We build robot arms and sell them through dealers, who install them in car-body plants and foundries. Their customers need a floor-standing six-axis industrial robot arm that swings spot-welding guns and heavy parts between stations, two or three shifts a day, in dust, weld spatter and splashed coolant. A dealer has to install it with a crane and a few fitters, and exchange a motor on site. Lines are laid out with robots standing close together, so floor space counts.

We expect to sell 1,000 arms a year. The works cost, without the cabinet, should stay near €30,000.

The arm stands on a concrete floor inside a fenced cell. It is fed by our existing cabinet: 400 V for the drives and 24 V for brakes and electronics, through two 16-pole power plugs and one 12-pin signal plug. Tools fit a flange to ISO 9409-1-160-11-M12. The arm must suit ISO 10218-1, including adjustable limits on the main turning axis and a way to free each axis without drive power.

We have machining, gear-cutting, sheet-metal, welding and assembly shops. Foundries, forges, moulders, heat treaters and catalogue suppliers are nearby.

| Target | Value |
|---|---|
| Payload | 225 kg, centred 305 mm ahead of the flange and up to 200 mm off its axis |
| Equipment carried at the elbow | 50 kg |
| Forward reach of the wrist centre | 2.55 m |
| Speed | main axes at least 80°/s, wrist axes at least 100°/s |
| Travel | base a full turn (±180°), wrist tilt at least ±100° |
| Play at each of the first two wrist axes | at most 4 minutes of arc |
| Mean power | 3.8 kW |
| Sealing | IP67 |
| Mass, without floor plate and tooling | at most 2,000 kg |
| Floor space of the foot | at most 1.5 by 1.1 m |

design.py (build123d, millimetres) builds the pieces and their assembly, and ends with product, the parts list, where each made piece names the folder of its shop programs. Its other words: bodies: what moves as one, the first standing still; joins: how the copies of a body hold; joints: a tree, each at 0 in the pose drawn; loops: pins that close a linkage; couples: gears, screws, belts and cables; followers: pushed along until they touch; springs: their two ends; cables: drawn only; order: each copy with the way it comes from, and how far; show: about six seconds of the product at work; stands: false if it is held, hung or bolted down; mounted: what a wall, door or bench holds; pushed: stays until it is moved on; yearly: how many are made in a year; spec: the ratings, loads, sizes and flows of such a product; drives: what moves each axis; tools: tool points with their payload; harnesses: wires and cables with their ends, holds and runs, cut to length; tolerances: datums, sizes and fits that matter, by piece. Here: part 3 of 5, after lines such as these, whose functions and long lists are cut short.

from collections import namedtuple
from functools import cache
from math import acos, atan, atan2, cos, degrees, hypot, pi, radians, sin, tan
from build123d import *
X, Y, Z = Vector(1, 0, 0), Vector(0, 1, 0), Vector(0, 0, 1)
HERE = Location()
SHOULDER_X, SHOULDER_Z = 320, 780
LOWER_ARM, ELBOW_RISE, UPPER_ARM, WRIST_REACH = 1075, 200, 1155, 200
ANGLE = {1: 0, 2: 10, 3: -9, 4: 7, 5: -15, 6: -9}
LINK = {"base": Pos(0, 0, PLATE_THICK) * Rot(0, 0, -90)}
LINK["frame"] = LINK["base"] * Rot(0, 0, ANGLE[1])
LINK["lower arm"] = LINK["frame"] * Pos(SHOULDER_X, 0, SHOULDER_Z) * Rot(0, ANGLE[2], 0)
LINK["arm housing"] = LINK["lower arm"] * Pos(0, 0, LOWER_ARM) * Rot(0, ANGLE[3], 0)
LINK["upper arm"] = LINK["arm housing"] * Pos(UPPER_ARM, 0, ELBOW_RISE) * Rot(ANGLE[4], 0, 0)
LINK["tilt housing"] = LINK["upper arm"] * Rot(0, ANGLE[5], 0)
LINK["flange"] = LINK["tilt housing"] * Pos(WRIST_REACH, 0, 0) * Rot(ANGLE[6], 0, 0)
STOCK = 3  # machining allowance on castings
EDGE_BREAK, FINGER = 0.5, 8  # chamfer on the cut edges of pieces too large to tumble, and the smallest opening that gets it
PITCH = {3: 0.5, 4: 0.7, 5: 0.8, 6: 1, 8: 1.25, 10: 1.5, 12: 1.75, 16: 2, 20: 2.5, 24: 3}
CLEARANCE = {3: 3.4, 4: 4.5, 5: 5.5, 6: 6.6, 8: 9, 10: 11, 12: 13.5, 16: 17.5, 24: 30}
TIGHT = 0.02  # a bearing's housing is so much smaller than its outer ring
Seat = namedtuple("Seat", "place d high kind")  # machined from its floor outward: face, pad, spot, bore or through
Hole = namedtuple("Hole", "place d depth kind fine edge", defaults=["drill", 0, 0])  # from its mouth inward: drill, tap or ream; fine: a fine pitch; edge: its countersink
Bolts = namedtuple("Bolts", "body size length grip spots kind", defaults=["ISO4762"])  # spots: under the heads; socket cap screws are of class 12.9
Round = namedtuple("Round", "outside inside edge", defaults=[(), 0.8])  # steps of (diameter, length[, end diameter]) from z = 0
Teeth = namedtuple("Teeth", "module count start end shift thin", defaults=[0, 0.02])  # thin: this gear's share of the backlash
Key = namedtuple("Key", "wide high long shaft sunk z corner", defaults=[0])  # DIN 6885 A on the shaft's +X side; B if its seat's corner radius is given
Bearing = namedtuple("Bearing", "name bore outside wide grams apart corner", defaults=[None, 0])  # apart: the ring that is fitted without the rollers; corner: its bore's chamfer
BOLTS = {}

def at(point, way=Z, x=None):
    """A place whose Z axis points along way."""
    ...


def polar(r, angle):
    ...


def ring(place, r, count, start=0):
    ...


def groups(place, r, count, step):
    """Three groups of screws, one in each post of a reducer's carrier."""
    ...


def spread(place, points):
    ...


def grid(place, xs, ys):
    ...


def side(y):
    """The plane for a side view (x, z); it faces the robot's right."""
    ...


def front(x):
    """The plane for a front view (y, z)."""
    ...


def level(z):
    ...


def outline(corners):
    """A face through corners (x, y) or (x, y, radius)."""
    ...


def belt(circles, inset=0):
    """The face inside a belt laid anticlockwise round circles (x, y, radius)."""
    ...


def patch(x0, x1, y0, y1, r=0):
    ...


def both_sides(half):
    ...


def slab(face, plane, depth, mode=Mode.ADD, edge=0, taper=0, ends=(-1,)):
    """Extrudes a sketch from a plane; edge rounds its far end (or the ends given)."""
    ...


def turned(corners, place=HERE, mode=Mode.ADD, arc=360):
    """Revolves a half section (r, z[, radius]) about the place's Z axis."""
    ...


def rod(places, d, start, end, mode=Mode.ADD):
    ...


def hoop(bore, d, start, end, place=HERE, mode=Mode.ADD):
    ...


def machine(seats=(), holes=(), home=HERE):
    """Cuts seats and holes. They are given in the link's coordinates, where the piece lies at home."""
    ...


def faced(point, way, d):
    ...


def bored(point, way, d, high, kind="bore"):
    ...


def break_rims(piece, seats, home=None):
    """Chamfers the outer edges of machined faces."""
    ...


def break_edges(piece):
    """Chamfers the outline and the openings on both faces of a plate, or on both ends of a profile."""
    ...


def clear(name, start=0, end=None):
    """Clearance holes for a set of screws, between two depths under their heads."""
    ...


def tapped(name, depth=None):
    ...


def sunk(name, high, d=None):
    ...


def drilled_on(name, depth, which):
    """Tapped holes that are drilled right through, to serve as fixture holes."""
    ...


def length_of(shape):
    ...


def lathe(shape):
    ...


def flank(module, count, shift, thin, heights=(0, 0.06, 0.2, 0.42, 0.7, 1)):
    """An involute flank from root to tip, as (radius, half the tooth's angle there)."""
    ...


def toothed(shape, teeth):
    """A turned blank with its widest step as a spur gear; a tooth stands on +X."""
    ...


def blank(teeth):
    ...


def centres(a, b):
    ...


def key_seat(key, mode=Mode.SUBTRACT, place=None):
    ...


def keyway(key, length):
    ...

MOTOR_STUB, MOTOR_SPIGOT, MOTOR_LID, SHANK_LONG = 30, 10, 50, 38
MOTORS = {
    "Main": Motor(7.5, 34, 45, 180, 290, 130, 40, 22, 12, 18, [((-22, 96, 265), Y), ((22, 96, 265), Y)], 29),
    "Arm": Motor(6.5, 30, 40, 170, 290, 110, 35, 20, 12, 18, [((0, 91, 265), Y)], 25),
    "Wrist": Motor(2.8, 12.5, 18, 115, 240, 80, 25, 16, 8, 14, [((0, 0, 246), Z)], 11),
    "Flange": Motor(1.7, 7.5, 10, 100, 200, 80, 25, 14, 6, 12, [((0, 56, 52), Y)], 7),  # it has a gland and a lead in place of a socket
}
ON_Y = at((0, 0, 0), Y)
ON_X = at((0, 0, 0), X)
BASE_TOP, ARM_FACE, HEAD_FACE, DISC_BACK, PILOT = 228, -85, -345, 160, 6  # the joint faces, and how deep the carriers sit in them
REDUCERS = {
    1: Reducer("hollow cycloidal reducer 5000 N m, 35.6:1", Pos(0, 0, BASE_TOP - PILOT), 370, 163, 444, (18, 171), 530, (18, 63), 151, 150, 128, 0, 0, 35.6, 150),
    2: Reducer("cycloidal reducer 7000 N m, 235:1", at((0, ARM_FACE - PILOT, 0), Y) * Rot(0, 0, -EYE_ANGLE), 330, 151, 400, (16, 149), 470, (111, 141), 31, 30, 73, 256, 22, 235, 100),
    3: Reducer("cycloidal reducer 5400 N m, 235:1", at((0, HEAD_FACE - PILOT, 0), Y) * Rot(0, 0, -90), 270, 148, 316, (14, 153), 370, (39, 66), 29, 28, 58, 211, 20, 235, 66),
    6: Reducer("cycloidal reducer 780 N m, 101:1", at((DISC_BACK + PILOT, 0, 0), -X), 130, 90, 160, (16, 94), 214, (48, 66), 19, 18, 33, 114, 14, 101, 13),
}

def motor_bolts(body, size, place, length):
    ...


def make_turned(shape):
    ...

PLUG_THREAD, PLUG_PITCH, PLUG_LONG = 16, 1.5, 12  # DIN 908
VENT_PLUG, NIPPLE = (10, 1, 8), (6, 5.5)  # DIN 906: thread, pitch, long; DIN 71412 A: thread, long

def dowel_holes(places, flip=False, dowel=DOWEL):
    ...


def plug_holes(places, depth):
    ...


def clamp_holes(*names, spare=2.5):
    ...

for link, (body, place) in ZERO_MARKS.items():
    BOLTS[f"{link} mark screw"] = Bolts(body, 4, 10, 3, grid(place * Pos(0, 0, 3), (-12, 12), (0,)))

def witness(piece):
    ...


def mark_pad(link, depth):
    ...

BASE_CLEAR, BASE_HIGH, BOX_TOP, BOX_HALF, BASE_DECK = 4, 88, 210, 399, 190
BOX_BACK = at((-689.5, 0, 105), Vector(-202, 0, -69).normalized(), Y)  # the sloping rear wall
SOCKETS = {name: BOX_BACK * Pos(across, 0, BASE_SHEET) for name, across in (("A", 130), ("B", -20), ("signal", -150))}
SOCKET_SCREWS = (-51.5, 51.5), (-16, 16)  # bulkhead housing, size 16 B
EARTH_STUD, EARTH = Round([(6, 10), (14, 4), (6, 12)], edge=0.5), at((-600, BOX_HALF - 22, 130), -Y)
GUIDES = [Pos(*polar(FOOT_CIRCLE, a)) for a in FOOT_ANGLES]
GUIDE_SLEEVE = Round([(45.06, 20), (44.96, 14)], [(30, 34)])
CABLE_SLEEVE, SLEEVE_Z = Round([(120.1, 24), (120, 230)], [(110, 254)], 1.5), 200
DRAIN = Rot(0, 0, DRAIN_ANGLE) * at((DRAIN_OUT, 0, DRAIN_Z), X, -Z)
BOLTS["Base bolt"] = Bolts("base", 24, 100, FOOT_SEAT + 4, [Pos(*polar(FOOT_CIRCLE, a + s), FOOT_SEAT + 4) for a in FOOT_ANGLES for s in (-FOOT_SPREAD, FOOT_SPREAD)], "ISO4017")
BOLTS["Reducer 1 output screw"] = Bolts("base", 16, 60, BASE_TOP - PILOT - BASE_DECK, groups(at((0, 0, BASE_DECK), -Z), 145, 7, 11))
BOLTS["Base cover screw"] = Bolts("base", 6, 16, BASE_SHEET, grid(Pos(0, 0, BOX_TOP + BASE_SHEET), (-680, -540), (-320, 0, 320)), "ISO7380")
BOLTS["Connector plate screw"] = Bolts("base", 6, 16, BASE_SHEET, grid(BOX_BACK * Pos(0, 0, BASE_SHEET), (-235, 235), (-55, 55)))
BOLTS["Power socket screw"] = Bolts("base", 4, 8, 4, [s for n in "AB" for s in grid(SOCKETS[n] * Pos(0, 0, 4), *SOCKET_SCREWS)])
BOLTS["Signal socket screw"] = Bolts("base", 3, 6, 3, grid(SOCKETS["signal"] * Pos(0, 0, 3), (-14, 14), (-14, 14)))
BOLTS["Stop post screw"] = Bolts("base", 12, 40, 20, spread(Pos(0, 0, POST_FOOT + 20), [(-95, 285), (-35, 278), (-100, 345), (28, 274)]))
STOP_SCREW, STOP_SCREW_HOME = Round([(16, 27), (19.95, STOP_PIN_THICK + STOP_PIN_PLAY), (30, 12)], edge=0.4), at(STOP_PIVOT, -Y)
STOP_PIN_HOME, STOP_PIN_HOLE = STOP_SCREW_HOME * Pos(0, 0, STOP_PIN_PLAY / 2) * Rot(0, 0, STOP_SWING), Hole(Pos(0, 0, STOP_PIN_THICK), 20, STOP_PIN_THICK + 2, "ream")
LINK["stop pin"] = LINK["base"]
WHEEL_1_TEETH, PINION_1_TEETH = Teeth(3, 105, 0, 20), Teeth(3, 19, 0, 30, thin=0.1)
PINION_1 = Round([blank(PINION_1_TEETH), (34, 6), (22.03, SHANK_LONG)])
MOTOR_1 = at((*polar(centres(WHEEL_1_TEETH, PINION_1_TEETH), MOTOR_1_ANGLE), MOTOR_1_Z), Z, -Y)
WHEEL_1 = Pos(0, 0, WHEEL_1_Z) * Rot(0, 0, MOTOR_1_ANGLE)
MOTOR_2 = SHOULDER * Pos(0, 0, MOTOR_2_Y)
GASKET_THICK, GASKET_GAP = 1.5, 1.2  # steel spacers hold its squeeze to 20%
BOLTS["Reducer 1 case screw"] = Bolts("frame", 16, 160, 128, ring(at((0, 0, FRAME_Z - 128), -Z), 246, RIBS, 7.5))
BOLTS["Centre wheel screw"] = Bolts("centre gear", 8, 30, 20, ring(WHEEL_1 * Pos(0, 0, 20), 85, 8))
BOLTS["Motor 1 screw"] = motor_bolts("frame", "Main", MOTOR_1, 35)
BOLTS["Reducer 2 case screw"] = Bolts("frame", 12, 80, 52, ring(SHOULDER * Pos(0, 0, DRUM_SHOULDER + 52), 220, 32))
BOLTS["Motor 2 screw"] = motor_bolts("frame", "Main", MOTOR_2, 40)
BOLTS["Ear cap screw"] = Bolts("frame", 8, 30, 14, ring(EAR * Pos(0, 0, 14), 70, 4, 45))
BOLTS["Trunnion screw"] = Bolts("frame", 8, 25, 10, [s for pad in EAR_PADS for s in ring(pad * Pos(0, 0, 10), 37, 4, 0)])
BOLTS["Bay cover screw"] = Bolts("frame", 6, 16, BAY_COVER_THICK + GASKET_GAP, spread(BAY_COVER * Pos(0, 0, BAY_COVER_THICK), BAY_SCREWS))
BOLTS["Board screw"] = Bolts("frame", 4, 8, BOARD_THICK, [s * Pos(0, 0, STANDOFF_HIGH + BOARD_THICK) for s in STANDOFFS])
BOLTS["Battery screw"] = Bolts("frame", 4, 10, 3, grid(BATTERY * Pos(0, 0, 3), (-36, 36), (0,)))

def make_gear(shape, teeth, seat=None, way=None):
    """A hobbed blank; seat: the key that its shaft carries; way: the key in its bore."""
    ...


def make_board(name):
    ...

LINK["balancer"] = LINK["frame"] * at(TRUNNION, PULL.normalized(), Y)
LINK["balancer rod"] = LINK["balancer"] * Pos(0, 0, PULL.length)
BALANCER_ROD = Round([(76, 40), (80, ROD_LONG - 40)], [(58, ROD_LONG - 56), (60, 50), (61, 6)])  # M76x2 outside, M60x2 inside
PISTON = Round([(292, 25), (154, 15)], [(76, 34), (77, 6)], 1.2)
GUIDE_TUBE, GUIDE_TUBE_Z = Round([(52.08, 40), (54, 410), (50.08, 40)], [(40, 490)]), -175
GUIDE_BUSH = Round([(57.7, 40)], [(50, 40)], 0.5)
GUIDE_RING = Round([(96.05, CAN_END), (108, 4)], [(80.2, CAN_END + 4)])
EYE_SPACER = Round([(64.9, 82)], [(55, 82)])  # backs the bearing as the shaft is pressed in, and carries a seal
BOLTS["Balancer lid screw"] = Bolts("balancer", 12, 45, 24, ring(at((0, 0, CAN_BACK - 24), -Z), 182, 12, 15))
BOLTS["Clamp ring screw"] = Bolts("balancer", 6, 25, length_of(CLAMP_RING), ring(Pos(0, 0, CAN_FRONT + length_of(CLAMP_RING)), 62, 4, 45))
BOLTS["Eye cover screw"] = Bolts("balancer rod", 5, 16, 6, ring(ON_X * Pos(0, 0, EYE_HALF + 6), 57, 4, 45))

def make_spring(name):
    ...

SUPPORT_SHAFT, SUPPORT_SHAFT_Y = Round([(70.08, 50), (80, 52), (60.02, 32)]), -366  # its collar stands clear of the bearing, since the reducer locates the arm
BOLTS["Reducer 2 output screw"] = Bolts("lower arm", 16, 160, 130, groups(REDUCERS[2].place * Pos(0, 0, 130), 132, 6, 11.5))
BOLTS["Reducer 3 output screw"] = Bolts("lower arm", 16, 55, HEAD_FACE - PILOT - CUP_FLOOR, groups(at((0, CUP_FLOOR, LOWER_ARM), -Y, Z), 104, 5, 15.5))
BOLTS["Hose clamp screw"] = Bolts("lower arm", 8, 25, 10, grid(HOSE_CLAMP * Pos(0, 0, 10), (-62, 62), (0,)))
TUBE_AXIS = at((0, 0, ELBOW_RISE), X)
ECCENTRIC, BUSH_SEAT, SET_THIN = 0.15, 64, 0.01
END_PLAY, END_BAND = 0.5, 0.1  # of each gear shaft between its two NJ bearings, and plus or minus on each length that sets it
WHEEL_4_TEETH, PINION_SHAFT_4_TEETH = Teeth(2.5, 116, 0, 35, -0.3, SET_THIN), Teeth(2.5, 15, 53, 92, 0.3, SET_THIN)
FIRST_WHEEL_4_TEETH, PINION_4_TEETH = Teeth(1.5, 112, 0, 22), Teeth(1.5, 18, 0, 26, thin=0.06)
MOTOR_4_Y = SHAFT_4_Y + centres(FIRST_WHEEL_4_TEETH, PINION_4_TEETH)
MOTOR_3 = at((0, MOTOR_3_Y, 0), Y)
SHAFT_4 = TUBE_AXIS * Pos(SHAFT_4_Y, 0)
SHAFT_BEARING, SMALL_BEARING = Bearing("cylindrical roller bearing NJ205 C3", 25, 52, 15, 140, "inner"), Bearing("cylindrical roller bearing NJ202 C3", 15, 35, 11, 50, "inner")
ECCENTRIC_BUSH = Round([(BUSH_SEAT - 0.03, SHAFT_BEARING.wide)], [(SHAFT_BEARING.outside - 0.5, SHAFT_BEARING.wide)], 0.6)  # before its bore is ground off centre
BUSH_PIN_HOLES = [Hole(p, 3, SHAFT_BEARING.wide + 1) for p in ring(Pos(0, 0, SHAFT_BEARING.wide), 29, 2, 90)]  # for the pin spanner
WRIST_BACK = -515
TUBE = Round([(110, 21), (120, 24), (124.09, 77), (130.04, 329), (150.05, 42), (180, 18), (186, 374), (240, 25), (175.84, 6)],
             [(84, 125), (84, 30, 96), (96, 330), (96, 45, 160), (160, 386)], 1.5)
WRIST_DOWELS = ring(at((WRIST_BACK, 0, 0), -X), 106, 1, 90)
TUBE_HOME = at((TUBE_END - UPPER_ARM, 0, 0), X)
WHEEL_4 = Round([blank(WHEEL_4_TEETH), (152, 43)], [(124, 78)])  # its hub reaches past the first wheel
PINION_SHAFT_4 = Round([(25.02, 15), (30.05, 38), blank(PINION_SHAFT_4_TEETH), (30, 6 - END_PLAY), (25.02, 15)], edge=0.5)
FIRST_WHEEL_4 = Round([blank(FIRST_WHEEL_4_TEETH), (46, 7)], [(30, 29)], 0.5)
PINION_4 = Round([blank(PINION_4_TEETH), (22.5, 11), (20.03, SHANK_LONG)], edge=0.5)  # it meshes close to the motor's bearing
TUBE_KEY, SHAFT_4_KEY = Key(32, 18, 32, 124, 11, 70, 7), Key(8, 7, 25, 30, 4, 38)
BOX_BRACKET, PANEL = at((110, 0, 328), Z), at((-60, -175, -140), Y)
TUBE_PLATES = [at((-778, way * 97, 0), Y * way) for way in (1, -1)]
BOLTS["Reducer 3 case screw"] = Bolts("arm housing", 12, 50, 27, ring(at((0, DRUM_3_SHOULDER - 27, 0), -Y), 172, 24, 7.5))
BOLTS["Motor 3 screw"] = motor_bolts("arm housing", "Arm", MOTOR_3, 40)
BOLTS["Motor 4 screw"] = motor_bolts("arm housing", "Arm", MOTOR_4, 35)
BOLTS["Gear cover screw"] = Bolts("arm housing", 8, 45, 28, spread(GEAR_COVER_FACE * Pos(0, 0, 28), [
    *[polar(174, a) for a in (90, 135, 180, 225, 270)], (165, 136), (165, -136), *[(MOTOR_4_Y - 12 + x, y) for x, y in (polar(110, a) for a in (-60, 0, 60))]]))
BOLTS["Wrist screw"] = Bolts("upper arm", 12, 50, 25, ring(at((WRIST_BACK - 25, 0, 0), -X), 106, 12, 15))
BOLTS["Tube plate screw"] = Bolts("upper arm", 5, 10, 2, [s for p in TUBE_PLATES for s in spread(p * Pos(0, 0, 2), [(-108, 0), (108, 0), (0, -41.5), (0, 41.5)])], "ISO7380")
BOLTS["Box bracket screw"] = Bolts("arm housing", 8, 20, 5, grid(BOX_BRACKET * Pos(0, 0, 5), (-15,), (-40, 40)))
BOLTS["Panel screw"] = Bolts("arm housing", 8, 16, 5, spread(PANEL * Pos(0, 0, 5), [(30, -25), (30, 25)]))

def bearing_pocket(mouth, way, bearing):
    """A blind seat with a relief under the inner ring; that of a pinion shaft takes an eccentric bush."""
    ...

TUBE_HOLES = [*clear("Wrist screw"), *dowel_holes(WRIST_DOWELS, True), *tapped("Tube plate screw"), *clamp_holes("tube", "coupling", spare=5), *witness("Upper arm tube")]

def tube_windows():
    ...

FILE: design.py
def make_upper_arm_tube():
    with BuildPart() as tube:
        lathe(TUBE._replace(inside=()))
        tube_windows()
        key_seat(TUBE_KEY)
        machine(holes=TUBE_HOLES, home=TUBE_HOME)
    return tube.part


def make_tube_plate():
    with BuildPart() as plate:
        slab(patch(-115, 115, -48, 48, 39), level(0), 2)
        machine(holes=clear("Tube plate screw")[:4], home=TUBE_PLATES[0])
    return plate.part


def make_eccentric_bush():
    with BuildPart() as bush:
        lathe(ECCENTRIC_BUSH)
        rod(Pos(ECCENTRIC, 0), SHAFT_BEARING.outside - TIGHT, 0, SHAFT_BEARING.wide, Mode.SUBTRACT)
        machine(holes=BUSH_PIN_HOLES)
    return bush.part


def make_lock_nut():
    with BuildPart() as nut:  # KM24, M120x2
        lathe(Round([(155, 20)], [(120, 16), (121, 4)]))
        for a in range(0, 360, 90):
            slab(patch(72, 80, -6, 6), Rot(0, 0, a), 20, Mode.SUBTRACT)
    return nut.part


# ------------------------------------------------------------------ wrist
CHEEK = [(0, 0, 130), (-215, 58, 60), (-288, 0, 94), (-215, -58, 60)]
FORK_GAP, FORK_DEPTH, CHEEK_FLOOR, CHEEK_FACE, COVER_TOP, COVER_WALL, CHEEK_RIM = 112, -205, 142, 155, 224, 7, 22
NECK_ROWS = [(-500, 117, 117, 116), (-440, 126, 116, 100), (-385, 140, 115, 70), (-300, 148, 114, 40), (-225, 148, 113, 30)]  # x, half width, half height, corner
RIM_TEETH, PINION_SHAFT_5_TEETH = Teeth(4, 48, 45, 79, -0.3, SET_THIN), Teeth(4, 15, 18, 55, 0.3, SET_THIN)
WHEEL_5_TEETH, IDLER_TEETH = Teeth(2.5, 69, 0, 18, -0.2), Teeth(2.5, 17, 53, 72.5, 0.2, 0.08)
IDLER_WHEEL_TEETH, CROSS_SHAFT_TEETH = Teeth(2, 32, 0, 20, -0.1), Teeth(2, 17, 221, 243, 0.1, 0.06)
BEVEL_MODULE, BEVEL_COUNTS, BEVEL_FACE, BEVEL_SHIFT = 2, (10, 50), 16, 0.4
SHAFT_5_X = -centres(RIM_TEETH, PINION_SHAFT_5_TEETH)
IDLER_X = SHAFT_5_X - centres(WHEEL_5_TEETH, IDLER_TEETH)
CROSS_X = IDLER_X - centres(IDLER_WHEEL_TEETH, CROSS_SHAFT_TEETH)
MOTOR_5_X, CAP_Y, TRUNNION_Y = -395, -75, 100
MOTOR_5 = at((MOTOR_5_X, 0, 0), -X)
SHIM = 0.5  # picked at assembly, to set the tilt bearings' preload and the bevel gears' backlash
SHIMS = {"Tilt shim": (90, 110, SHIM), "Bevel wheel shim": (20, 28, SHIM), "Bevel pinion shim": (16, 22, SHIM), "Gasket spacer": (6, 12, GASKET_GAP)}  # DIN 988
TILT_BEARING = Bearing("taper roller bearing 32918", 90, 125, 23, 830, "outer")
IDLER_BEARING = Bearing("cylindrical roller bearing NJ204 C3", 20, 47, 14, 115, "inner")
GEAR_RIM = Round([(90.04, 42), (99, 3), blank(RIM_TEETH)], [(30, 61), (86, 18)])
RIM_SPOTS, RIM_DOWEL = ring(at(Y * TRUNNION_Y, Y), 32, 10), Round([(16, 40)], edge=1.6)  # eight screws, and two dowels that alone bear the peak torque at 200 MPa
CABLE_TRUNNION = Round([(90.04, 42 + SHIM), (99, 8 - SHIM)], [(46, 50)])
PINION_SHAFT_5 = Round([(25.02, 15), (30, 3), blank(PINION_SHAFT_5_TEETH), (44.08, 18), (30, 2 - END_PLAY), (25.02, 15)], edge=0.5)
WHEEL_5 = Round([blank(WHEEL_5_TEETH)], [(44, 18)], 0.5)  # its shrink fit holds 1000 N m, and the peak is 810
IDLER = Round([(20.02, 14), (24, 17), (25.05, 22), blank(IDLER_TEETH), (26, 1.5 - END_PLAY), (20.02, 14)], edge=0.5)
IDLER_WHEEL = Round([blank(IDLER_WHEEL_TEETH), (36, 2)], [(25, 22)], 0.5)
CROSS_SHAFT = Round([(15.02, 11), (20.04, 37 + SHIM), (38, 157 - SHIM), (29, 16), blank(CROSS_SHAFT_TEETH), (26, 22 - END_PLAY), (15.02, 11)], edge=0.5)  # the hob runs out in its neck
BEARING_CAP = Round([(134, 8), (105.88, 22)], [(0, 17), (28, 2), (SMALL_BEARING.outside - TIGHT, SMALL_BEARING.wide)])
BEARING_CAP_HOME = at((CROSS_X, CAP_Y - 8, 0), Y)
SHAFT_5_KEY, IDLER_KEY, CROSS_KEY = Key(8, 7, 16, 44, 4, 64), Key(8, 7, 18, 25, 4, 41.5), Key(6, 6, 25, 20, 3.5, 30)
COVER_SCREWS = both_sides([polar(119, 70), (-170, 109.5), (-345, 60)])
COVER_DOWELS = spread(at((0, CHEEK_FACE, 0), Y), [polar(119, 25), (-246, -101.5)])
WRIST_PLUGS = [at((-290, 40, way * 116), Z * way) for way in (-1, 1)]  # drain and fill
OIL_WAYS = [Hole(at((-268, CHEEK_FLOOR, z), Y), 16, 30) for z in (-70, 70)]  # join the rooms of the bevel and the spur gears
WRIST_DAMPER = (184, 44, 5, 8)  # long, wide, corner, thick
WRIST_DAMPERS = [at((FORK_DEPTH, 0, z), X) for z in (-88, 88)]
WRIST_DAMPER_HOLES = [Hole(Pos(x, 0, WRIST_DAMPER[3]), 9, WRIST_DAMPER[3]) for x in (-42, 42)]
DAMPER_SLEEVE = Round([(9.4, WRIST_DAMPER[3]), (16, 1.5)], [(6.4, WRIST_DAMPER[3] + 1.5)], 0.2)
DAMPER_SLEEVES = [p * Pos(h.place.position.X, 0) for p in WRIST_DAMPERS for h in WRIST_DAMPER_HOLES]

for hand, way in (("Gear", Y), ("Cable", -Y)):
    BOLTS[f"{hand} side screw"] = Bolts("upper arm", 8, 30, 15, spread(at(way * (CHEEK_FACE + 15), way), COVER_SCREWS))
BOLTS["Motor 5 screw"] = motor_bolts("upper arm", "Wrist", MOTOR_5, 30)
BOLTS["Bearing cap screw"] = Bolts("upper arm", 6, 20, 8, ring(at((CROSS_X, CAP_Y - 8, 0), -Y), 60, 4, 45))
BOLTS["Wrist damper screw"] = Bolts("upper arm", 6, 20, length_of(DAMPER_SLEEVE), [s * Pos(0, 0, length_of(DAMPER_SLEEVE)) for s in DAMPER_SLEEVES], "ISO7380")
BOLTS["Gear rim screw"] = Bolts("tilt housing", 12, 80, 61, [s * Pos(0, 0, 61) for k, s in enumerate(RIM_SPOTS) if k % 5])
BOLTS["Cable trunnion screw"] = Bolts("tilt housing", 8, 65, 50, ring(at((0, -TRUNNION_Y - 50, 0), -Y), 35, 6, 30))

WRIST_FACE = faced((WRIST_BACK, 0, 0), -X, 270)
WRIST_HOUSING_SEATS = [
    *[seat for way in (Y, -Y) for seat in (faced(Vector(-125, 0, 0) + way * CHEEK_FACE, way, 560), bored(way * 119, way, TILT_BEARING.outside - TIGHT, TILT_BEARING.wide), bored(way * (FORK_GAP - 1), way, 110, 8, "through"))],
    *[Seat(at((x, CHEEK_FLOOR - 1, 0), Y), d, 3, "spot") for x, d in ((SHAFT_5_X, 72), (IDLER_X, 52))],
    *bearing_pocket((SHAFT_5_X, CHEEK_FLOOR - 1, 0), Y, SHAFT_BEARING), *bearing_pocket((IDLER_X, CHEEK_FLOOR - 1, 0), Y, IDLER_BEARING),
    faced((CROSS_X, CAP_Y, 0), -Y, 136), bored((CROSS_X, CAP_Y + 25, 0), -Y, 106, 25, "through"),
    WRIST_FACE, bored((WRIST_BACK + 31, 0, 0), -X, 176, 31, "through"), Seat(MOTOR_5, 160, STOCK + 1, "face"), Seat(MOTOR_5 * Pos(0, 0, -21), 80, 21, "through")]
WRIST_HOUSING_HOLES = [
    *tapped("Gear side screw"), *tapped("Cable side screw"), *tapped("Wrist screw"), *tapped("Motor 5 screw"), *tapped("Bearing cap screw"), *tapped("Wrist damper screw"),
    *tapped("Wrist mark screw"), *dowel_holes(COVER_DOWELS + WRIST_DOWELS), *OIL_WAYS, Hole(at((CROSS_X, CHEEK_FLOOR, 0), Y), 40, 28), *plug_holes(WRIST_PLUGS, 26), *clamp_holes("cheek"),
    *drilled_on("Gear side screw", 46, (0, 1, 4, 5)), *drilled_on("Cable side screw", 46, (0, 1, 4, 5))]


def wrist_housing_casting():
    with BuildPart() as wrist:
        slab(belt(CHEEK), side(CHEEK_FACE + STOCK), 2 * (CHEEK_FACE + STOCK))
        loft([front(x) * patch(-wide, wide, -high, high, r) for x, wide, high, r in NECK_ROWS])
        turned([(0, WRIST_BACK - STOCK), (122, WRIST_BACK - STOCK), (122, -482, 4), (100, -470), (0, -470)], ON_X)
        mark_pad("Wrist", 10)
        rod(WRIST_PLUGS, 32, -12, 0)
        slab(patch(FORK_DEPTH, 200, -FORK_GAP, FORK_GAP, 14), level(-150), 300, Mode.SUBTRACT)
        for way in (1, -1):
            slab(belt(CHEEK, CHEEK_RIM), side(way * (CHEEK_FACE + 10)), way * (CHEEK_FACE + 10 - CHEEK_FLOOR), Mode.SUBTRACT, edge=3)
        # Rooms for the motor, the bevel gears, the bearing cap and the cable of motor 6
        turned([(0, -485), (92, -485), (100, -460, 10), (100, MOTOR_5_X - STOCK, 8), (0, MOTOR_5_X - STOCK)], ON_X, Mode.SUBTRACT)
        loft([front(x) * patch(-wide, wide, -99, 99, r) for x, wide, r in ((-450, 101, 92), (MOTOR_5_X - STOCK - 1, 120, 62))], mode=Mode.SUBTRACT)
        slab(outline([(-172, -92, 14), (-75, -96, 14), (-80, 96, 14), (-198, 90, 14), (-198, -38, 10), (-172, -42, 10)]), side(-CHEEK_FACE), 126 - CHEEK_FACE, Mode.SUBTRACT, edge=5)
        slab(patch(-364, -221, -100, 100, 40), side(118), 169, Mode.SUBTRACT, edge=18, ends=(0,))
        rod(ON_X, 86, MOTOR_5_X + 20, -350, Mode.SUBTRACT)
        slab(belt([(CROSS_X - 6, 0, 71), (CROSS_X - 1, 0, 70)]), side(CAP_Y - STOCK), 90, Mode.SUBTRACT)
        slab(patch(-364, -224, -99, 99, 40), side(CAP_Y - STOCK), 46, Mode.SUBTRACT, edge=18)
        slab(outline([(-450, -64), (-450, -92), (-385, -122), (-340, -122), (-340, -80), (-385, -80), (-400, -64)]), level(-24), 48, Mode.SUBTRACT)
    return wrist.part


def make_wrist_housing():
    with BuildPart() as wrist:
        add(wrist_housing_casting())
        machine(WRIST_HOUSING_SEATS, WRIST_HOUSING_HOLES)
        break_rims(wrist, [WRIST_FACE])
    return wrist.part


GEAR_SIDE, CABLE_SIDE = at(Y * CHEEK_FACE, Y), at(-Y * CHEEK_FACE, -Y)
COVER_BEARINGS, COVER_BOSS_Y = [(SHAFT_5_X, SHAFT_BEARING), (IDLER_X, IDLER_BEARING), (CROSS_X, SMALL_BEARING)], 201
GEAR_SIDE_COVER_SEATS = [faced((-125, CHEEK_FACE, 0), -Y, 560), faced((SHAFT_5_X, COVER_BOSS_Y, 0), -Y, 94), faced(((IDLER_X + CROSS_X) / 2 + 3, COVER_BOSS_Y, 0), -Y, 122),
                         *[seat for x, b in COVER_BEARINGS for seat in bearing_pocket((x, COVER_BOSS_Y, 0), -Y, b)], *sunk("Gear side screw", 56, 25)]
GEAR_SIDE_COVER_HOLES = [*clear("Gear side screw"), *dowel_holes(COVER_DOWELS, True)]
CABLE_SIDE_COVER_SEATS = [faced((-125, -CHEEK_FACE, 0), Y, 560), *sunk("Cable side screw", 56, 25)]
CABLE_SIDE_COVER_HOLES = clear("Cable side screw")


def wrist_cover_casting(bearings=()):
    high = COVER_TOP - CHEEK_FACE
    with BuildPart() as room:
        slab(belt(CHEEK, CHEEK_RIM - 4), level(-STOCK), high + STOCK - COVER_WALL, edge=14, taper=2)
        for point in COVER_SCREWS:
            turned([(0, -STOCK), (16, -STOCK), (19, high), (0, high)], Pos(*point), Mode.SUBTRACT)
        for x, bearing in bearings:
            r, z = bearing_pocket((x, 0, 0), Y, bearing)[0].d // 2 + 9, COVER_BOSS_Y - CHEEK_FACE - STOCK
            turned([(0, z), (r, z), (r + 2, high), (0, high)], Pos(x, 0), Mode.SUBTRACT)
    with BuildPart() as cover:
        slab(belt(CHEEK), level(-STOCK), high + STOCK, edge=30, taper=3)
        turned([(0, high - 2), (80, high - 2), (75, high + 2), (0, high + 2)])  # the round badge
        add(room.part, mode=Mode.SUBTRACT)
    return cover.part


def make_gear_side_cover():
    with BuildPart() as cover:
        add(wrist_cover_casting(COVER_BEARINGS))
        machine(GEAR_SIDE_COVER_SEATS, GEAR_SIDE_COVER_HOLES, GEAR_SIDE)
    return cover.part


def make_cable_side_cover():
    with BuildPart() as cover:
        add(wrist_cover_casting())
        machine(CABLE_SIDE_COVER_SEATS, CABLE_SIDE_COVER_HOLES, CABLE_SIDE)
    return cover.part


def make_wrist_damper():
    long, wide, corner, thick = WRIST_DAMPER
    with BuildPart() as damper:
        slab(patch(-long / 2, long / 2, -wide / 2, wide / 2, corner), level(0), thick)
        machine(holes=WRIST_DAMPER_HOLES)
    return damper.part


GEAR_RIM_HOME, CABLE_TRUNNION_HOME = at(Y * TRUNNION_Y, Y), at(-Y * TRUNNION_Y, -Y)
# Rim and tilt housing are screwed together on the bench, and their dowel holes are reamed through both; they are then washed, and stay a pair.
# The reamer passes the rim's hardened end in a wider hole
REAMER_WAYS = [Hole(s * Pos(0, 0, 61), 16.5, 39) for s in RIM_SPOTS[::5]]
GEAR_RIM_HOLES = [*clear("Gear rim screw"), *REAMER_WAYS, *dowel_holes(RIM_SPOTS[::5], True, RIM_DOWEL)]
CABLE_TRUNNION_HOLES = [*clear("Cable trunnion screw"), *clamp_holes("trunnion")]


def make_gear_rim():
    with BuildPart() as rim:
        toothed(GEAR_RIM, RIM_TEETH)
        machine(holes=GEAR_RIM_HOLES, home=GEAR_RIM_HOME)
    return rim.part


def make_cable_trunnion():
    with BuildPart() as trunnion:
        lathe(CABLE_TRUNNION)
        machine(holes=CABLE_TRUNNION_HOLES, home=CABLE_TRUNNION_HOME)
    return trunnion.part


def make_bearing_cap():
    with BuildPart() as cap:
        lathe(BEARING_CAP)
        machine(holes=clear("Bearing cap screw"), home=BEARING_CAP_HOME)
    return cap.part


def bevel_teeth(count, mate, shift):
    """Straight bevel teeth round Z with the apex at the origin; gives the heel and toe (r, z) of the root cone."""
    cone, slant = atan(count / mate), BEVEL_MODULE * hypot(count, mate) / 2
    back, toe = slant * tan(cone), 1 - BEVEL_FACE / slant
    rise = flank(BEVEL_MODULE, count / cos(cone), shift, 0.12, (0, 0.4, 1))
    rise = [(rise[0][0] - 1, rise[0][1]), *rise]
    heel = Plane((0, 0, slant / cos(cone)), x_dir=(cos(cone), 0, -sin(cone)), z_dir=(sin(cone), 0, cos(cone)))
    corners = [heel.from_local_coords(polar(r, way * (a - degrees(0.05 / back)))) for way in (-1, 1) for r, a in rise[::-way]]
    tooth = Solid.make_loft([Wire.make_polygon([p * f for p in corners]) for f in (0.995, toe + 0.005)], ruled=True)
    add([Rot(0, 0, 360 * k / count) * tooth for k in range(count)])
    root = heel.from_local_coords((rise[1][0], 0))
    return (root.X, root.Z), (root.X * toe, root.Z * toe)


def make_bevel_pinion():
    shoulder, shank = CROSS_X - MOTOR_5_X - MOTOR_STUB - SHIM, MOTORS["Wrist"].shank / 2 + 0.015
    with BuildPart() as pinion:
        heel, toe = bevel_teeth(*BEVEL_COUNTS, BEVEL_SHIFT)
        turned([(0, toe[1]), toe, heel, (heel[0], 55), (11, 58), (11, shoulder), (shank, shoulder), (shank, shoulder + SHANK_LONG), (0, shoulder + SHANK_LONG)])
    return pinion.part


def make_bevel_wheel():
    with BuildPart() as wheel:
        heel, toe = bevel_teeth(*BEVEL_COUNTS[::-1], -BEVEL_SHIFT)
        turned([(10, 16), (toe[0] - 3, 16), toe, heel, (heel[0], 22), (20, 26), (20, 50), (10, 50)])
        keyway(CROSS_KEY, 50)
    return wheel.part


# ------------------------------------------------------------------ tilt housing and axis 6
TILT_FRONT, TILT_BACK, TILT_SIDE, MOTOR_6_X = 88, -100, 108, 52
TILT_BODY = [(0, TILT_BACK - STOCK), (94, TILT_BACK - STOCK), (102, -40, 200), (102, 40, 20), (109, 55, 8), (109, TILT_FRONT + STOCK), (0, TILT_FRONT + STOCK)]
MOTOR_6 = at((MOTOR_6_X, 0, 0), -X, -Z)
MOTOR_ADAPTER, MOTOR_ADAPTER_HOME = Round([(175.96, 36), (214, 12)], [(80, 16), (160, 32)]), at((MOTOR_6_X, 0, 0), X)
MOTOR_HOOD_HOME = at((TILT_BACK, 0, 0), -X)
TURNING_DISC = Round([(160, 16), (200, 24)], [(130.04, PILOT), (14, 14), (100, 20)])  # ISO 9409-1-160-11-M12
TURNING_DISC_HOME = at((DISC_BACK - WRIST_REACH, 0, 0), X)
FLANGE_SPOTS = ring(ON_X, 80, 12, 90)
DISC_PLUG, VENT_6 = at((-20, 0, 0), X), at((MOTOR_6_X + 8, 0, 87.5), Z)  # axis 6 is filled through the disc and vented through the adapter

BOLTS["Reducer 6 case screw"] = Bolts("tilt housing", 8, 45, 30, ring(at((TILT_FRONT + 30, 0, 0), X), 98, 16, 11.25))
BOLTS["Motor 6 screw"] = motor_bolts("tilt housing", "Flange", MOTOR_6, 20)
BOLTS["Motor hood screw"] = Bolts("tilt housing", 6, 25, 12, spread(MOTOR_HOOD_HOME * Pos(0, 0, 12), [polar(83, a) for a in (25, 155, 205, 335)]))
BOLTS["Reducer 6 output screw"] = Bolts("flange", 10, 30, 14, groups(at((-20, 0, 0), X), 40, 3, 26))

TILT_HOUSING_SEATS = [
    faced((TILT_FRONT, 0, 0), X, 240), bored((MOTOR_6_X - 2, 0, 0), X, 176, TILT_FRONT - MOTOR_6_X + 2), faced((TILT_BACK, 0, 0), -X, 210),
    *[seat for way in (Y, -Y) for seat in (faced(way * TILT_SIDE, way, 112), bored(way * TRUNNION_Y, way, 90.14, TILT_SIDE - TRUNNION_Y))]]
TILT_HOUSING_HOLES = [*tapped("Reducer 6 case screw"), *tapped("Motor hood screw"), *tapped("Gear rim screw"), *tapped("Cable trunnion screw"),
                      *dowel_holes(RIM_SPOTS[::5], dowel=RIM_DOWEL), Hole(VENT_6 * Pos(0, 0, 22), 12, 24)]
TURNING_DISC_HOLES = [*clear("Reducer 6 output screw"), Hole(FLANGE_SPOTS[0], 12, 14, "ream"), *[Hole(s, 12, 22, "tap") for s in FLANGE_SPOTS[1:]],
                      *plug_holes([DISC_PLUG], 17), *witness("Turning disc")]
MOTOR_HOOD_SEATS = [Seat(MOTOR_HOOD_HOME * Rot(180, 0, 0), 210, STOCK + 1, "face"), *sunk("Motor hood screw", 50, 14)]


def tilt_housing_casting():
    with BuildPart() as tilt:
        turned(TILT_BODY, ON_X)
        rod(ON_Y, 106, -TILT_SIDE - STOCK, TILT_SIDE + STOCK)
        slab(patch(-64, 64, -76, 76, 34), front(TILT_BACK - 10), 220, Mode.SUBTRACT)
        rod(ON_Y, 46, -120, -50, Mode.SUBTRACT)
    return tilt.part


def make_tilt_housing():
    with BuildPart() as tilt:
        add(tilt_housing_casting())
        machine(TILT_HOUSING_SEATS, TILT_HOUSING_HOLES)
    return tilt.part


def motor_hood_casting():
    with BuildPart() as hood:
        turned([(74, -STOCK), (94, -STOCK), (93, 14, 6), (82, 24, 8), (76, 76, 26), (0, 76), (0, 68), (69, 68, 18)])
    return hood.part


def make_motor_hood():
    with BuildPart() as hood:
        add(motor_hood_casting())
        machine(MOTOR_HOOD_SEATS, clear("Motor hood screw"), MOTOR_HOOD_HOME)
    return hood.part


MOTOR_ADAPTER_HOLES = [*clear("Reducer 6 case screw", 18), *tapped("Motor 6 screw"), Hole(VENT_6 * Pos(0, 0, 1), VENT_PLUG[0], 11, "tap", VENT_PLUG[1]), Hole(VENT_6, 6, 28),
                       Hole(at((MOTOR_6_X + 16, 0, 61), X), 6, 8)]


def make_motor_adapter():
    with BuildPart() as adapter:
        lathe(MOTOR_ADAPTER)
        machine(holes=MOTOR_ADAPTER_HOLES, home=MOTOR_ADAPTER_HOME)
    return adapter.part


def make_turning_disc():
    with BuildPart() as disc:
        lathe(TURNING_DISC)
        machine(holes=TURNING_DISC_HOLES, home=TURNING_DISC_HOME)
    return disc.part


CASE_HOME = {1: REDUCERS[1].place, 2: Pos(SHOULDER_X, 0, SHOULDER_Z) * REDUCERS[2].place, 3: REDUCERS[3].place, 6: REDUCERS[6].place}
CARRIER_HOME = {1: REDUCERS[1].place, 2: REDUCERS[2].place, 3: Pos(0, 0, LOWER_ARM) * REDUCERS[3].place, 6: Pos(-WRIST_REACH, 0, 0) * REDUCERS[6].place}

# ------------------------------------------------------------------ tool frame, in the flange's coordinates
TOOL_PLATE, TOOL_HALF, TOOL_PLATE_HALF = 25, 133, 178
BEAM, BEAM_TOP, BEAM_LONG, SLOT_OFFSET = 76, 240, 900, 19
BEAM_X, BEAM_Y = 2 * TOOL_PLATE + BEAM / 2, TOOL_HALF - BEAM / 2
T_SLOT = [(0, 4.1), (3.5, 4.1), (3.5, 9.5), (7.5, 9.5), (13, 4.5)]  # depth, half width
GUSSET_THICK, END_PLATE_THICK = 6, 6
GUSSET = [(56, -248, 3), (56, -656, 3), (128, -656, 3), (300, -490, 3), (300, -448, 3), (130, -248, 3)]
GUSSET_SCREWS, GUSSET_SPARE = (-268, -356, -458, -558, -638), (-300, -402, -504, -604)
GUSSETS = [at((0, TOOL_HALF + GUSSET_THICK, 0), -Y), at((0, -TOOL_HALF, 0), -Y)]
END_PLATE, END_PLATE_HOME = (-165, 140, -970, -540), at((2 * TOOL_PLATE - END_PLATE_THICK, 0, 0), X)
MOUNTING_PLATE_HOME = at((TOOL_PLATE, 0, 0), X)
HOSE_GLAND = at((2 * TOOL_PLATE, 10, -710), X)
SPLITTER = at((2 * TOOL_PLATE, -15, -893), X, Z)
MANIFOLD = at((190, -TOOL_HALF, -362), Y)

BOLTS["Tool screw"] = Bolts("flange", 12, 30, 12, [s * Pos(0, 0, 12) for s in FLANGE_SPOTS[1::2]])
BOLTS["Mounting plate screw"] = Bolts("flange", 12, 45, TOOL_PLATE, grid(at((2 * TOOL_PLATE, 0, 0), X), (-35, 35), (-150, 150)))
BOLTS["Beam screw"] = Bolts("flange", 8, 25, 14, grid(at((2 * TOOL_PLATE - 14, 0, 0), -X), [w * BEAM_Y + s for w in (1, -1) for s in (-SLOT_OFFSET, SLOT_OFFSET)], (-150, 150)))
for hand, way in (("Left", 1), ("Right", -1)):
    BOLTS[f"{hand} gusset screw"] = Bolts("flange", 8, 16, GUSSET_THICK, [at((BEAM_X + s, way * (TOOL_HALF + GUSSET_THICK), z), Y * way) for s in (-SLOT_OFFSET, SLOT_OFFSET) for z in GUSSET_SCREWS], "ISO7380")
BOLTS["End plate screw"] = Bolts("flange", 8, 16, END_PLATE_THICK, [at((2 * TOOL_PLATE - END_PLATE_THICK, w * (BEAM_Y - SLOT_OFFSET), z), -X) for w in (1, -1) for z in (-565, -635)], "ISO7380")
BOLTS["Splitter screw"] = Bolts("flange", 5, 25, 19, grid(SPLITTER * Pos(0, 0, 19), (-58, 58), (0,)))
BOLTS["Manifold screw"] = Bolts("flange", 6, 35, 29, grid(MANIFOLD * Pos(0, 0, 29), (-20,), (-10, 60)))

SLOT_NUTS = [at((s * Pos(0, 0, -b.grip - T_SLOT[1][0])).position, s.z_axis.direction, Z) for b in map(BOLTS.get, ("Beam screw", "Left gusset screw", "Right gusset screw", "End plate screw")) for s in b.spots]

ADAPTER_PLATE_HOLES = [*clear("Tool screw"), Hole(FLANGE_SPOTS[0] * Pos(0, 0, TOOL_PLATE), 12, TOOL_PLATE + 1, "ream"),
                       *[h._replace(place=h.place * Pos(0, 0, -TOOL_PLATE) * Rot(180, 0, 0), edge=EDGE_BREAK) for h in tapped("Mounting plate screw", TOOL_PLATE + 4)]]  # countersunk at their open ends


def tool_plate():
    slab(patch(-TOOL_HALF, TOOL_HALF, -TOOL_PLATE_HALF, TOOL_PLATE_HALF), level(0), TOOL_PLATE)


def make_adapter_plate():
    with BuildPart() as plate:
        tool_plate()
        break_edges(plate)
        machine(sunk("Tool screw", 14), ADAPTER_PLATE_HOLES, ON_X)
    return plate.part


def make_mounting_plate():
    with BuildPart() as plate:
        tool_plate()
        break_edges(plate)
        machine(sunk("Beam screw", 12), clear("Beam screw") + clear("Mounting plate screw"), MOUNTING_PLATE_HOME)
    return plate.part


def beam_section():
    """The profile's outline with its eight T-slots, and its hollows."""
    half = BEAM / 2
    slot = [(half - depth, -wide) for depth, wide in T_SLOT] + [(half - depth, wide) for depth, wide in T_SLOT[::-1]]
    one_side = [(half, 2 - half), *[(x, y + s) for s in (-SLOT_OFFSET, SLOT_OFFSET) for x, y in slot], (half, half - 2)]
    core = [(14, -14), (22, -10), (29, -5), (34, -5), (34, 5), (29, 5), (22, 10)]
    quarters = lambda points: [p for k in range(4) for p in [((x, y), (-y, x), (-x, -y), (y, -x))[k] for x, y in points]]
    return quarters(one_side), [quarters(core)]


def make_beam():
    outside, hollows = beam_section()
    with BuildPart() as beam:
        slab(outline(outside), level(0), BEAM_LONG)
        slab(outline(hollows[0]), level(0), BEAM_LONG, Mode.SUBTRACT)
        break_edges(beam)
    return beam.part


def make_slot_nut():
    with BuildPart() as nut:
        slab(outline([(-9, 0), (-9, -3.8), (-5, -7.5), (5, -7.5), (9, -3.8), (9, 0)]), front(-11), 22)
        rod(HERE, 8, -8, 0, Mode.SUBTRACT)
    return nut.part


def make_gusset():
    with BuildPart() as gusset:
        slab(outline(GUSSET), level(0), GUSSET_THICK)
        rod(grid(HERE, (BEAM_X - SLOT_OFFSET, BEAM_X + SLOT_OFFSET), GUSSET_SCREWS + GUSSET_SPARE) + grid(HERE, (182, 232, 282), (-468,)), CLEARANCE[8], 0, GUSSET_THICK, Mode.SUBTRACT)
        machine(holes=tapped("Manifold screw"), home=GUSSETS[1])
        break_edges(gusset)
    return gusset.part


def make_end_plate():
    left, right, *_ = END_PLATE
    with BuildPart() as plate:
        slab(patch(*END_PLATE, 3), level(0), END_PLATE_THICK)
        rod(grid(HERE, (left + 20, right - 20), (-615, -710, -844, -945)), 11, 0, END_PLATE_THICK, Mode.SUBTRACT)
        rod(END_PLATE_HOME.inverse() * HOSE_GLAND, 50.5, -END_PLATE_THICK, 0, Mode.SUBTRACT)
        machine(holes=clear("End plate screw") + tapped("Splitter screw"), home=END_PLATE_HOME)
        break_edges(plate)
    return plate.part


def make_hose_gland():
    with BuildPart() as gland:  # M50x1.5
        hoop(40, 50, -END_PLATE_THICK, 16)
        hoop(40, 62, -END_PLATE_THICK - 40, -END_PLATE_THICK)
    return gland.part


def make_gland_nut():
    with BuildPart() as nut:
        slab(outline([(*polar(35, a), 3) for a in range(0, 360, 45)]), level(0), 9)
        rod(HERE, 50, 0, 9, Mode.SUBTRACT)
    return nut.part


def make_sensor_splitter():
    with BuildPart() as box:
        slab(patch(-68, 68, -27, 27, 8), level(0), 19, edge=3)
        slab(patch(-50, -15, -22, 22, 6), level(18), 24, edge=4)
        rod(grid(HERE, (0, 22, 44), (-13, 13)), 14, 18, 26)
        rod(grid(HERE, (0, 22, 44), (-13, 13)), 9, 20, 26, Mode.SUBTRACT)
        rod(grid(HERE, (-58, 58), (0,)), CLEARANCE[5], 0, 19, Mode.SUBTRACT)
    return box.part


def make_air_manifold():
    with BuildPart() as manifold:
        slab(patch(-32, 22, -22, 72, 3), level(0), 29)
        rod(grid(HERE, (4,), (-6, 25, 56)), 18, 28, 44)
        rod(grid(HERE, (4,), (-6, 25, 56)), 10, 20, 44, Mode.SUBTRACT)
        rod(grid(HERE, (-20,), (-10, 60)), CLEARANCE[6], 0, 29, Mode.SUBTRACT)
    return manifold.part


# ------------------------------------------------------------------ dress pack
Angle = namedtuple("Angle", "thick radius foot high start end")  # the foot runs along +x from the upright's outer face; start to end along y
BOX_ANGLE, PANEL_ANGLE = Angle(5, 6, 60, 150, -160, 55), Angle(5, 6, 50, 275, -45, 115)
BOX_BRACKET_HOME = BOX_BRACKET * Pos(20, 0) * Rot(0, 0, 180)
JUNCTION_BOX = at((130, 92, 440), X)
PANEL_SOCKET, PANEL_ROUND_SOCKETS = at((-55, -10, -175), X, Z), [at((-55, -115, -215), X), at((-55, 60, -150), X)]
HOSE_REACH, HOSE_D = 136, 70

BOLTS["Junction box screw"] = Bolts("arm housing", 5, 10, 5, grid(JUNCTION_BOX * Pos(0, 0, 5), (-60, 60), (0,)))
BOLTS["Panel socket screw"] = Bolts("arm housing", 4, 8, 4, grid(PANEL_SOCKET * Pos(0, 0, 4), *SOCKET_SCREWS))
BOLTS["Round socket screw"] = Bolts("arm housing", 3, 6, 3, [s for p in PANEL_ROUND_SOCKETS for s in grid(p * Pos(0, 0, 3), (-14, 14), (-14, 14))])
PANEL_HOLES = [*tapped("Panel socket screw", 7), *tapped("Round socket screw", 7)]


def bent_angle(a):
    slab(outline([(0, 0, a.radius + a.thick), (a.foot, 0), (a.foot, a.thick), (a.thick, a.thick, a.radius), (a.thick, a.high), (0, a.high)]), side(a.end), a.end - a.start)


def make_box_bracket():
    with BuildPart() as bracket:
        bent_angle(BOX_ANGLE)
        machine(holes=clear("Box bracket screw") + tapped("Junction box screw"), home=BOX_BRACKET_HOME)
    return bracket.part


def make_connector_panel():
    with BuildPart() as panel:
        bent_angle(PANEL_ANGLE)
        slab(patch(-43, 43, -18, 18, 3), PANEL.inverse() * PANEL_SOCKET, -PANEL_ANGLE.thick, Mode.SUBTRACT)
        rod([PANEL.inverse() * p for p in PANEL_ROUND_SOCKETS], 24, -PANEL_ANGLE.thick, 0, Mode.SUBTRACT)
        machine(holes=clear("Panel screw") + PANEL_HOLES, home=PANEL)
    return panel.part


def make_junction_box():
    with BuildPart() as box:
        slab(patch(-67, 67, -12, 12, 4), level(0), 5)
        slab(patch(-53, 53, -36, 36, 6), level(0), 46, edge=4)
        rod(grid(HERE, (-60, 60), (0,)), CLEARANCE[5], 0, 5, Mode.SUBTRACT)
    return box.part


def make_hose_clamp():
    with BuildPart() as clamp:
        slab(patch(-75, 75, -25, 25, 6), level(0), 10)
        slab(patch(-20, 20, -22, 22, 4), level(10), HOSE_REACH - 50)
        slab(patch(-50, 50, HOSE_REACH - 55, HOSE_REACH + 50, 22), side(25), 50)
        rod(at((0, 0, HOSE_REACH), Y), HOSE_D, -25, 25, Mode.SUBTRACT)
        rod(grid(HERE, (-62, 62), (0,)), CLEARANCE[8], 0, 10, Mode.SUBTRACT)
    return clamp.part


LOOSE_PLUG = at((-150, 133, -525), Z)
LINK["plug"] = LINK["arm housing"]


def make_loose_plug():
    with BuildPart() as plug:
        rod(HERE, 26, -25, 0)
        slab(outline([(-22, -22, 4), (-44, -60, 6), (-44, -120, 3), (44, -120, 3), (44, -60, 6), (22, -22, 4)]), side(24), 48)
        rod([at((x, 0, -100), Y) for x in (-24, 24)], 9, -32, 32)
        rod(HERE, 13, -90, 0, Mode.SUBTRACT)
    return plug.part


# ------------------------------------------------------------------ plain turned pieces, gears, springs and boards
def make_guide_sleeve():
    return make_turned(GUIDE_SLEEVE)


def make_cable_sleeve():
    return make_turned(CABLE_SLEEVE)


def make_axis_1_pinion():
    return make_gear(PINION_1, PINION_1_TEETH)


def make_measurement_board():
    return make_board("Measurement board")


def make_brake_release_board():
    return make_board("Brake release board")


def make_guide_tube():
    return make_turned(GUIDE_TUBE)


def make_guide_bush():
    return make_turned(GUIDE_BUSH)


def make_guide_ring():
    return make_turned(GUIDE_RING)


def make_eye_spacer():
    return make_turned(EYE_SPACER)


def make_outer_spring():
    return make_spring("Outer spring")


def make_inner_spring():
    return make_spring("Inner spring")


def make_balancer_rod():
    return make_turned(BALANCER_ROD)


def make_piston():
    return make_turned(PISTON)


def make_support_shaft():
    return make_turned(SUPPORT_SHAFT)


def make_axis_4_wheel():
    return make_gear(WHEEL_4, WHEEL_4_TEETH, way=TUBE_KEY)


def make_axis_4_pinion_shaft():
    return make_gear(PINION_SHAFT_4, PINION_SHAFT_4_TEETH, seat=SHAFT_4_KEY)


def make_axis_4_first_wheel():
    return make_gear(FIRST_WHEEL_4, FIRST_WHEEL_4_TEETH, way=SHAFT_4_KEY)


def make_axis_4_pinion():
    return make_gear(PINION_4, PINION_4_TEETH)


def make_cross_shaft():
    return make_gear(CROSS_SHAFT, CROSS_SHAFT_TEETH, seat=CROSS_KEY)


def make_idler():
    return make_gear(IDLER, IDLER_TEETH, seat=IDLER_KEY)


def make_idler_wheel():
    return make_gear(IDLER_WHEEL, IDLER_WHEEL_TEETH, way=IDLER_KEY)


def make_axis_5_pinion_shaft():
    return make_gear(PINION_SHAFT_5, PINION_SHAFT_5_TEETH, seat=SHAFT_5_KEY)


def make_axis_5_wheel():
    return make_gear(WHEEL_5, WHEEL_5_TEETH, way=SHAFT_5_KEY)


# ------------------------------------------------------------------ gear trains: turns of each shaft for one turn of its axis
TURNS = {"shaft 4": -WHEEL_4_TEETH.count / PINION_SHAFT_4_TEETH.count, "shaft 5": -RIM_TEETH.count / PINION_SHAFT_5_TEETH.count}
TURNS["rotor 4"] = -TURNS["shaft 4"] * FIRST_WHEEL_4_TEETH.count / PINION_4_TEETH.count
TURNS["idler"] = -TURNS["shaft 5"] * WHEEL_5_TEETH.count / IDLER_TEETH.count
TURNS["cross shaft"] = -TURNS["idler"] * IDLER_WHEEL_TEETH.count / CROSS_SHAFT_TEETH.count
TURNS["rotor 5"] = TURNS["cross shaft"] * BEVEL_COUNTS[1] / BEVEL_COUNTS[0]
SPINDLES = {  # body: the link that carries it, and its axis there
    "centre gear": ("frame", HERE), "rotor 1": ("frame", MOTOR_1), "rotor 2": ("frame", MOTOR_2), "rotor 3": ("arm housing", MOTOR_3),
    "shaft 4": ("arm housing", SHAFT_4), "rotor 4": ("arm housing", TUBE_AXIS * Pos(MOTOR_4_Y, 0)), "shaft 5": ("upper arm", at((SHAFT_5_X, 0, 0), Y)),
    "idler": ("upper arm", at((IDLER_X, 0, 0), Y)), "cross shaft": ("upper arm", at((CROSS_X, 0, 0), Y)), "rotor 5": ("upper arm", at((CROSS_X, 0, 0), -X)),
    "rotor 6": ("tilt housing", MOTOR_6)}
LINK.update({body: LINK[carrier] for body, (carrier, _) in SPINDLES.items()})
PHASE = dict.fromkeys(("shaft 5", "idler"), 180 / RIM_TEETH.count)  # a wheel of even count meets its pinion half a tooth on; in degrees of the axis
PHASE.update(dict.fromkeys(("cross shaft", "rotor 5"), PHASE["idler"] + 180 / CROSS_SHAFT_TEETH.count / TURNS["cross shaft"]))


def geared(body, axis, z=0):
    """A place on a gear shaft, turned as far as the pose of its axis has turned it."""
    return SPINDLES[body][1] * Rot(0, 0, TURNS[body] * (ANGLE[axis] + PHASE.get(body, 0))) * Pos(0, 0, z)


# ------------------------------------------------------------------ parts list
PIECES, PLACES = {}, {}
ORANGE, GREY, IRON, CAST_ALUMINIUM, GEAR_STEEL = "#ec7f45 paint", "#9a9fa0 paint", "ductile iron", "aluminium A356", "case-hardening steel 16MnCr5"
SHAFT_STEEL, SHEET, PLATE_ALUMINIUM = "alloy steel 42CrMo4", "mild steel S235", "aluminium 6061-T6"


def on(body, *places):
    return [(body, LINK[body] * place) for place in places or [HERE]]


def made(name, material, finish, places, **more):
    PIECES[name], PLACES[name] = {"folder": name.lower().replace(" ", "_"), "material": material, "finish": finish, **more}, places


def bought(name, what, finish, grams, places, **more):
    PIECES[name], PLACES[name] = {"bought": what, "finish": finish, **({"grams": round(grams)} if grams else {}), **more}, places


def thread(male, d, start, end, pitch=None, place=HERE):
    return {"male": male, "d": d, "pitch": pitch or PITCH[d], "from": list((place * Pos(0, 0, start)).position), "to": list((place * Pos(0, 0, end)).position)}


def threads_of(holes, home):
    return [thread(False, h.d, 0, -h.depth, place=home.inverse() * h.place) for h in holes]


def bearing(name, b, *fits):
    """fits: the body of the inner ring, that of the outer ring, the bearing's place on the latter, and any end play between its rings."""
    share = 0.22 if b.apart == "inner" else 0.55  # of its mass is in the inner ring, without or with the rollers
    bought(f"{name} inner ring", b.name, "steel", share * b.grams, [(inner, LINK[outer] * place * Pos(0, 0, sum(play))) for inner, outer, place, *play in fits])
    bought(f"{name} outer ring", b.name, "steel", (1 - share) * b.grams, [(outer, LINK[outer] * place) for _, outer, place, *_ in fits])
    BEARINGS[name] = b


def opposed(b, axis, low, high):
    """The places of a shaft's two bearings, whose ribs face each other. The shaft's end play lies in the second, which is in the cover."""
    return [(axis * Pos(0, 0, low), 0), (axis * Pos(0, 0, high + b.wide) * Rot(180, 0, 0), END_PLAY)]


def lip_seal(name, size, places, kind="radial shaft seal"):
    bought(name, "{} {}x{}x{}".format(kind, *size), "black rubber", size[1] * size[2] / 16, places, material="rubber NBR")
    SEALS[name] = size


BEARINGS, SEALS = {}, {}
made("Floor plate", SHEET, "#4a4c50 paint", on("base"))
made("Guide sleeve", "steel C45", "steel", on("base", *[g * Pos(0, 0, -20) for g in GUIDES[::2]]))
made("Base", IRON, ORANGE, on("base"))
made("Base cover", SHEET, GREY, on("base", Pos(0, 0, BOX_TOP)))
made("Connector plate", SHEET, GREY, on("base", BOX_BACK))
made("Stop post", IRON, GREY, on("base"))
made("Stop pin", "structural steel S355", GREY, on("stop pin", STOP_PIN_HOME))
bought("Stop screw", "socket shoulder screw 20x22 M16, class 12.9", "blackened steel", 165, on("base", STOP_SCREW_HOME * Pos(0, 0, -27)), threads=[thread(True, 16, 0, 27)])
bought("Drain hose", "oil drain hose DN8 with a swivel stud M16x1.5 and a sealing cap", ORANGE, 130, on("base", DRAIN), threads=[thread(True, PLUG_THREAD, 0, -PLUG_LONG, PLUG_PITCH)])
made("Cable sleeve", SHEET, "steel", on("base", Pos(0, 0, SLEEVE_Z)))
bought("Earth stud", "earthing stud M6 with a toothed collar", "brass", 10, on("base", EARTH * Pos(0, 0, -10)), threads=[thread(True, 6, 0, 10), thread(True, 6, 14, 26)])
bought("Earth nut", "ISO4032 M6", "zinc steel", 0, on("base", EARTH * Pos(0, 0, 4.8)))
bought("Base washer", "ISO7089 M24", "steel", 0, on("base", *[s * Pos(0, 0, -4) for s in BOLTS["Base bolt"].spots]))
bought("Power socket", "heavy-duty socket 16 B, four modules of 4 pins, 830 V 40 A", "#b4b7b8 paint", 260, on("base", SOCKETS["A"], SOCKETS["B"]) + on("arm housing", PANEL_SOCKET))
bought("Signal socket", "M23 flange socket, 12 pins", "nickel", 60, on("base", SOCKETS["signal"]) + on("arm housing", *PANEL_ROUND_SOCKETS))

made("Gear ring", IRON, ORANGE, on("frame"))
made("Frame", IRON, ORANGE, on("frame"))
made("Centre wheel", GEAR_STEEL, "steel", on("centre gear", WHEEL_1))
made("Axis 1 pinion", GEAR_STEEL, "steel", on("rotor 1", WHEEL_1 * Pos(centres(WHEEL_1_TEETH, PINION_1_TEETH), 0, -2)))
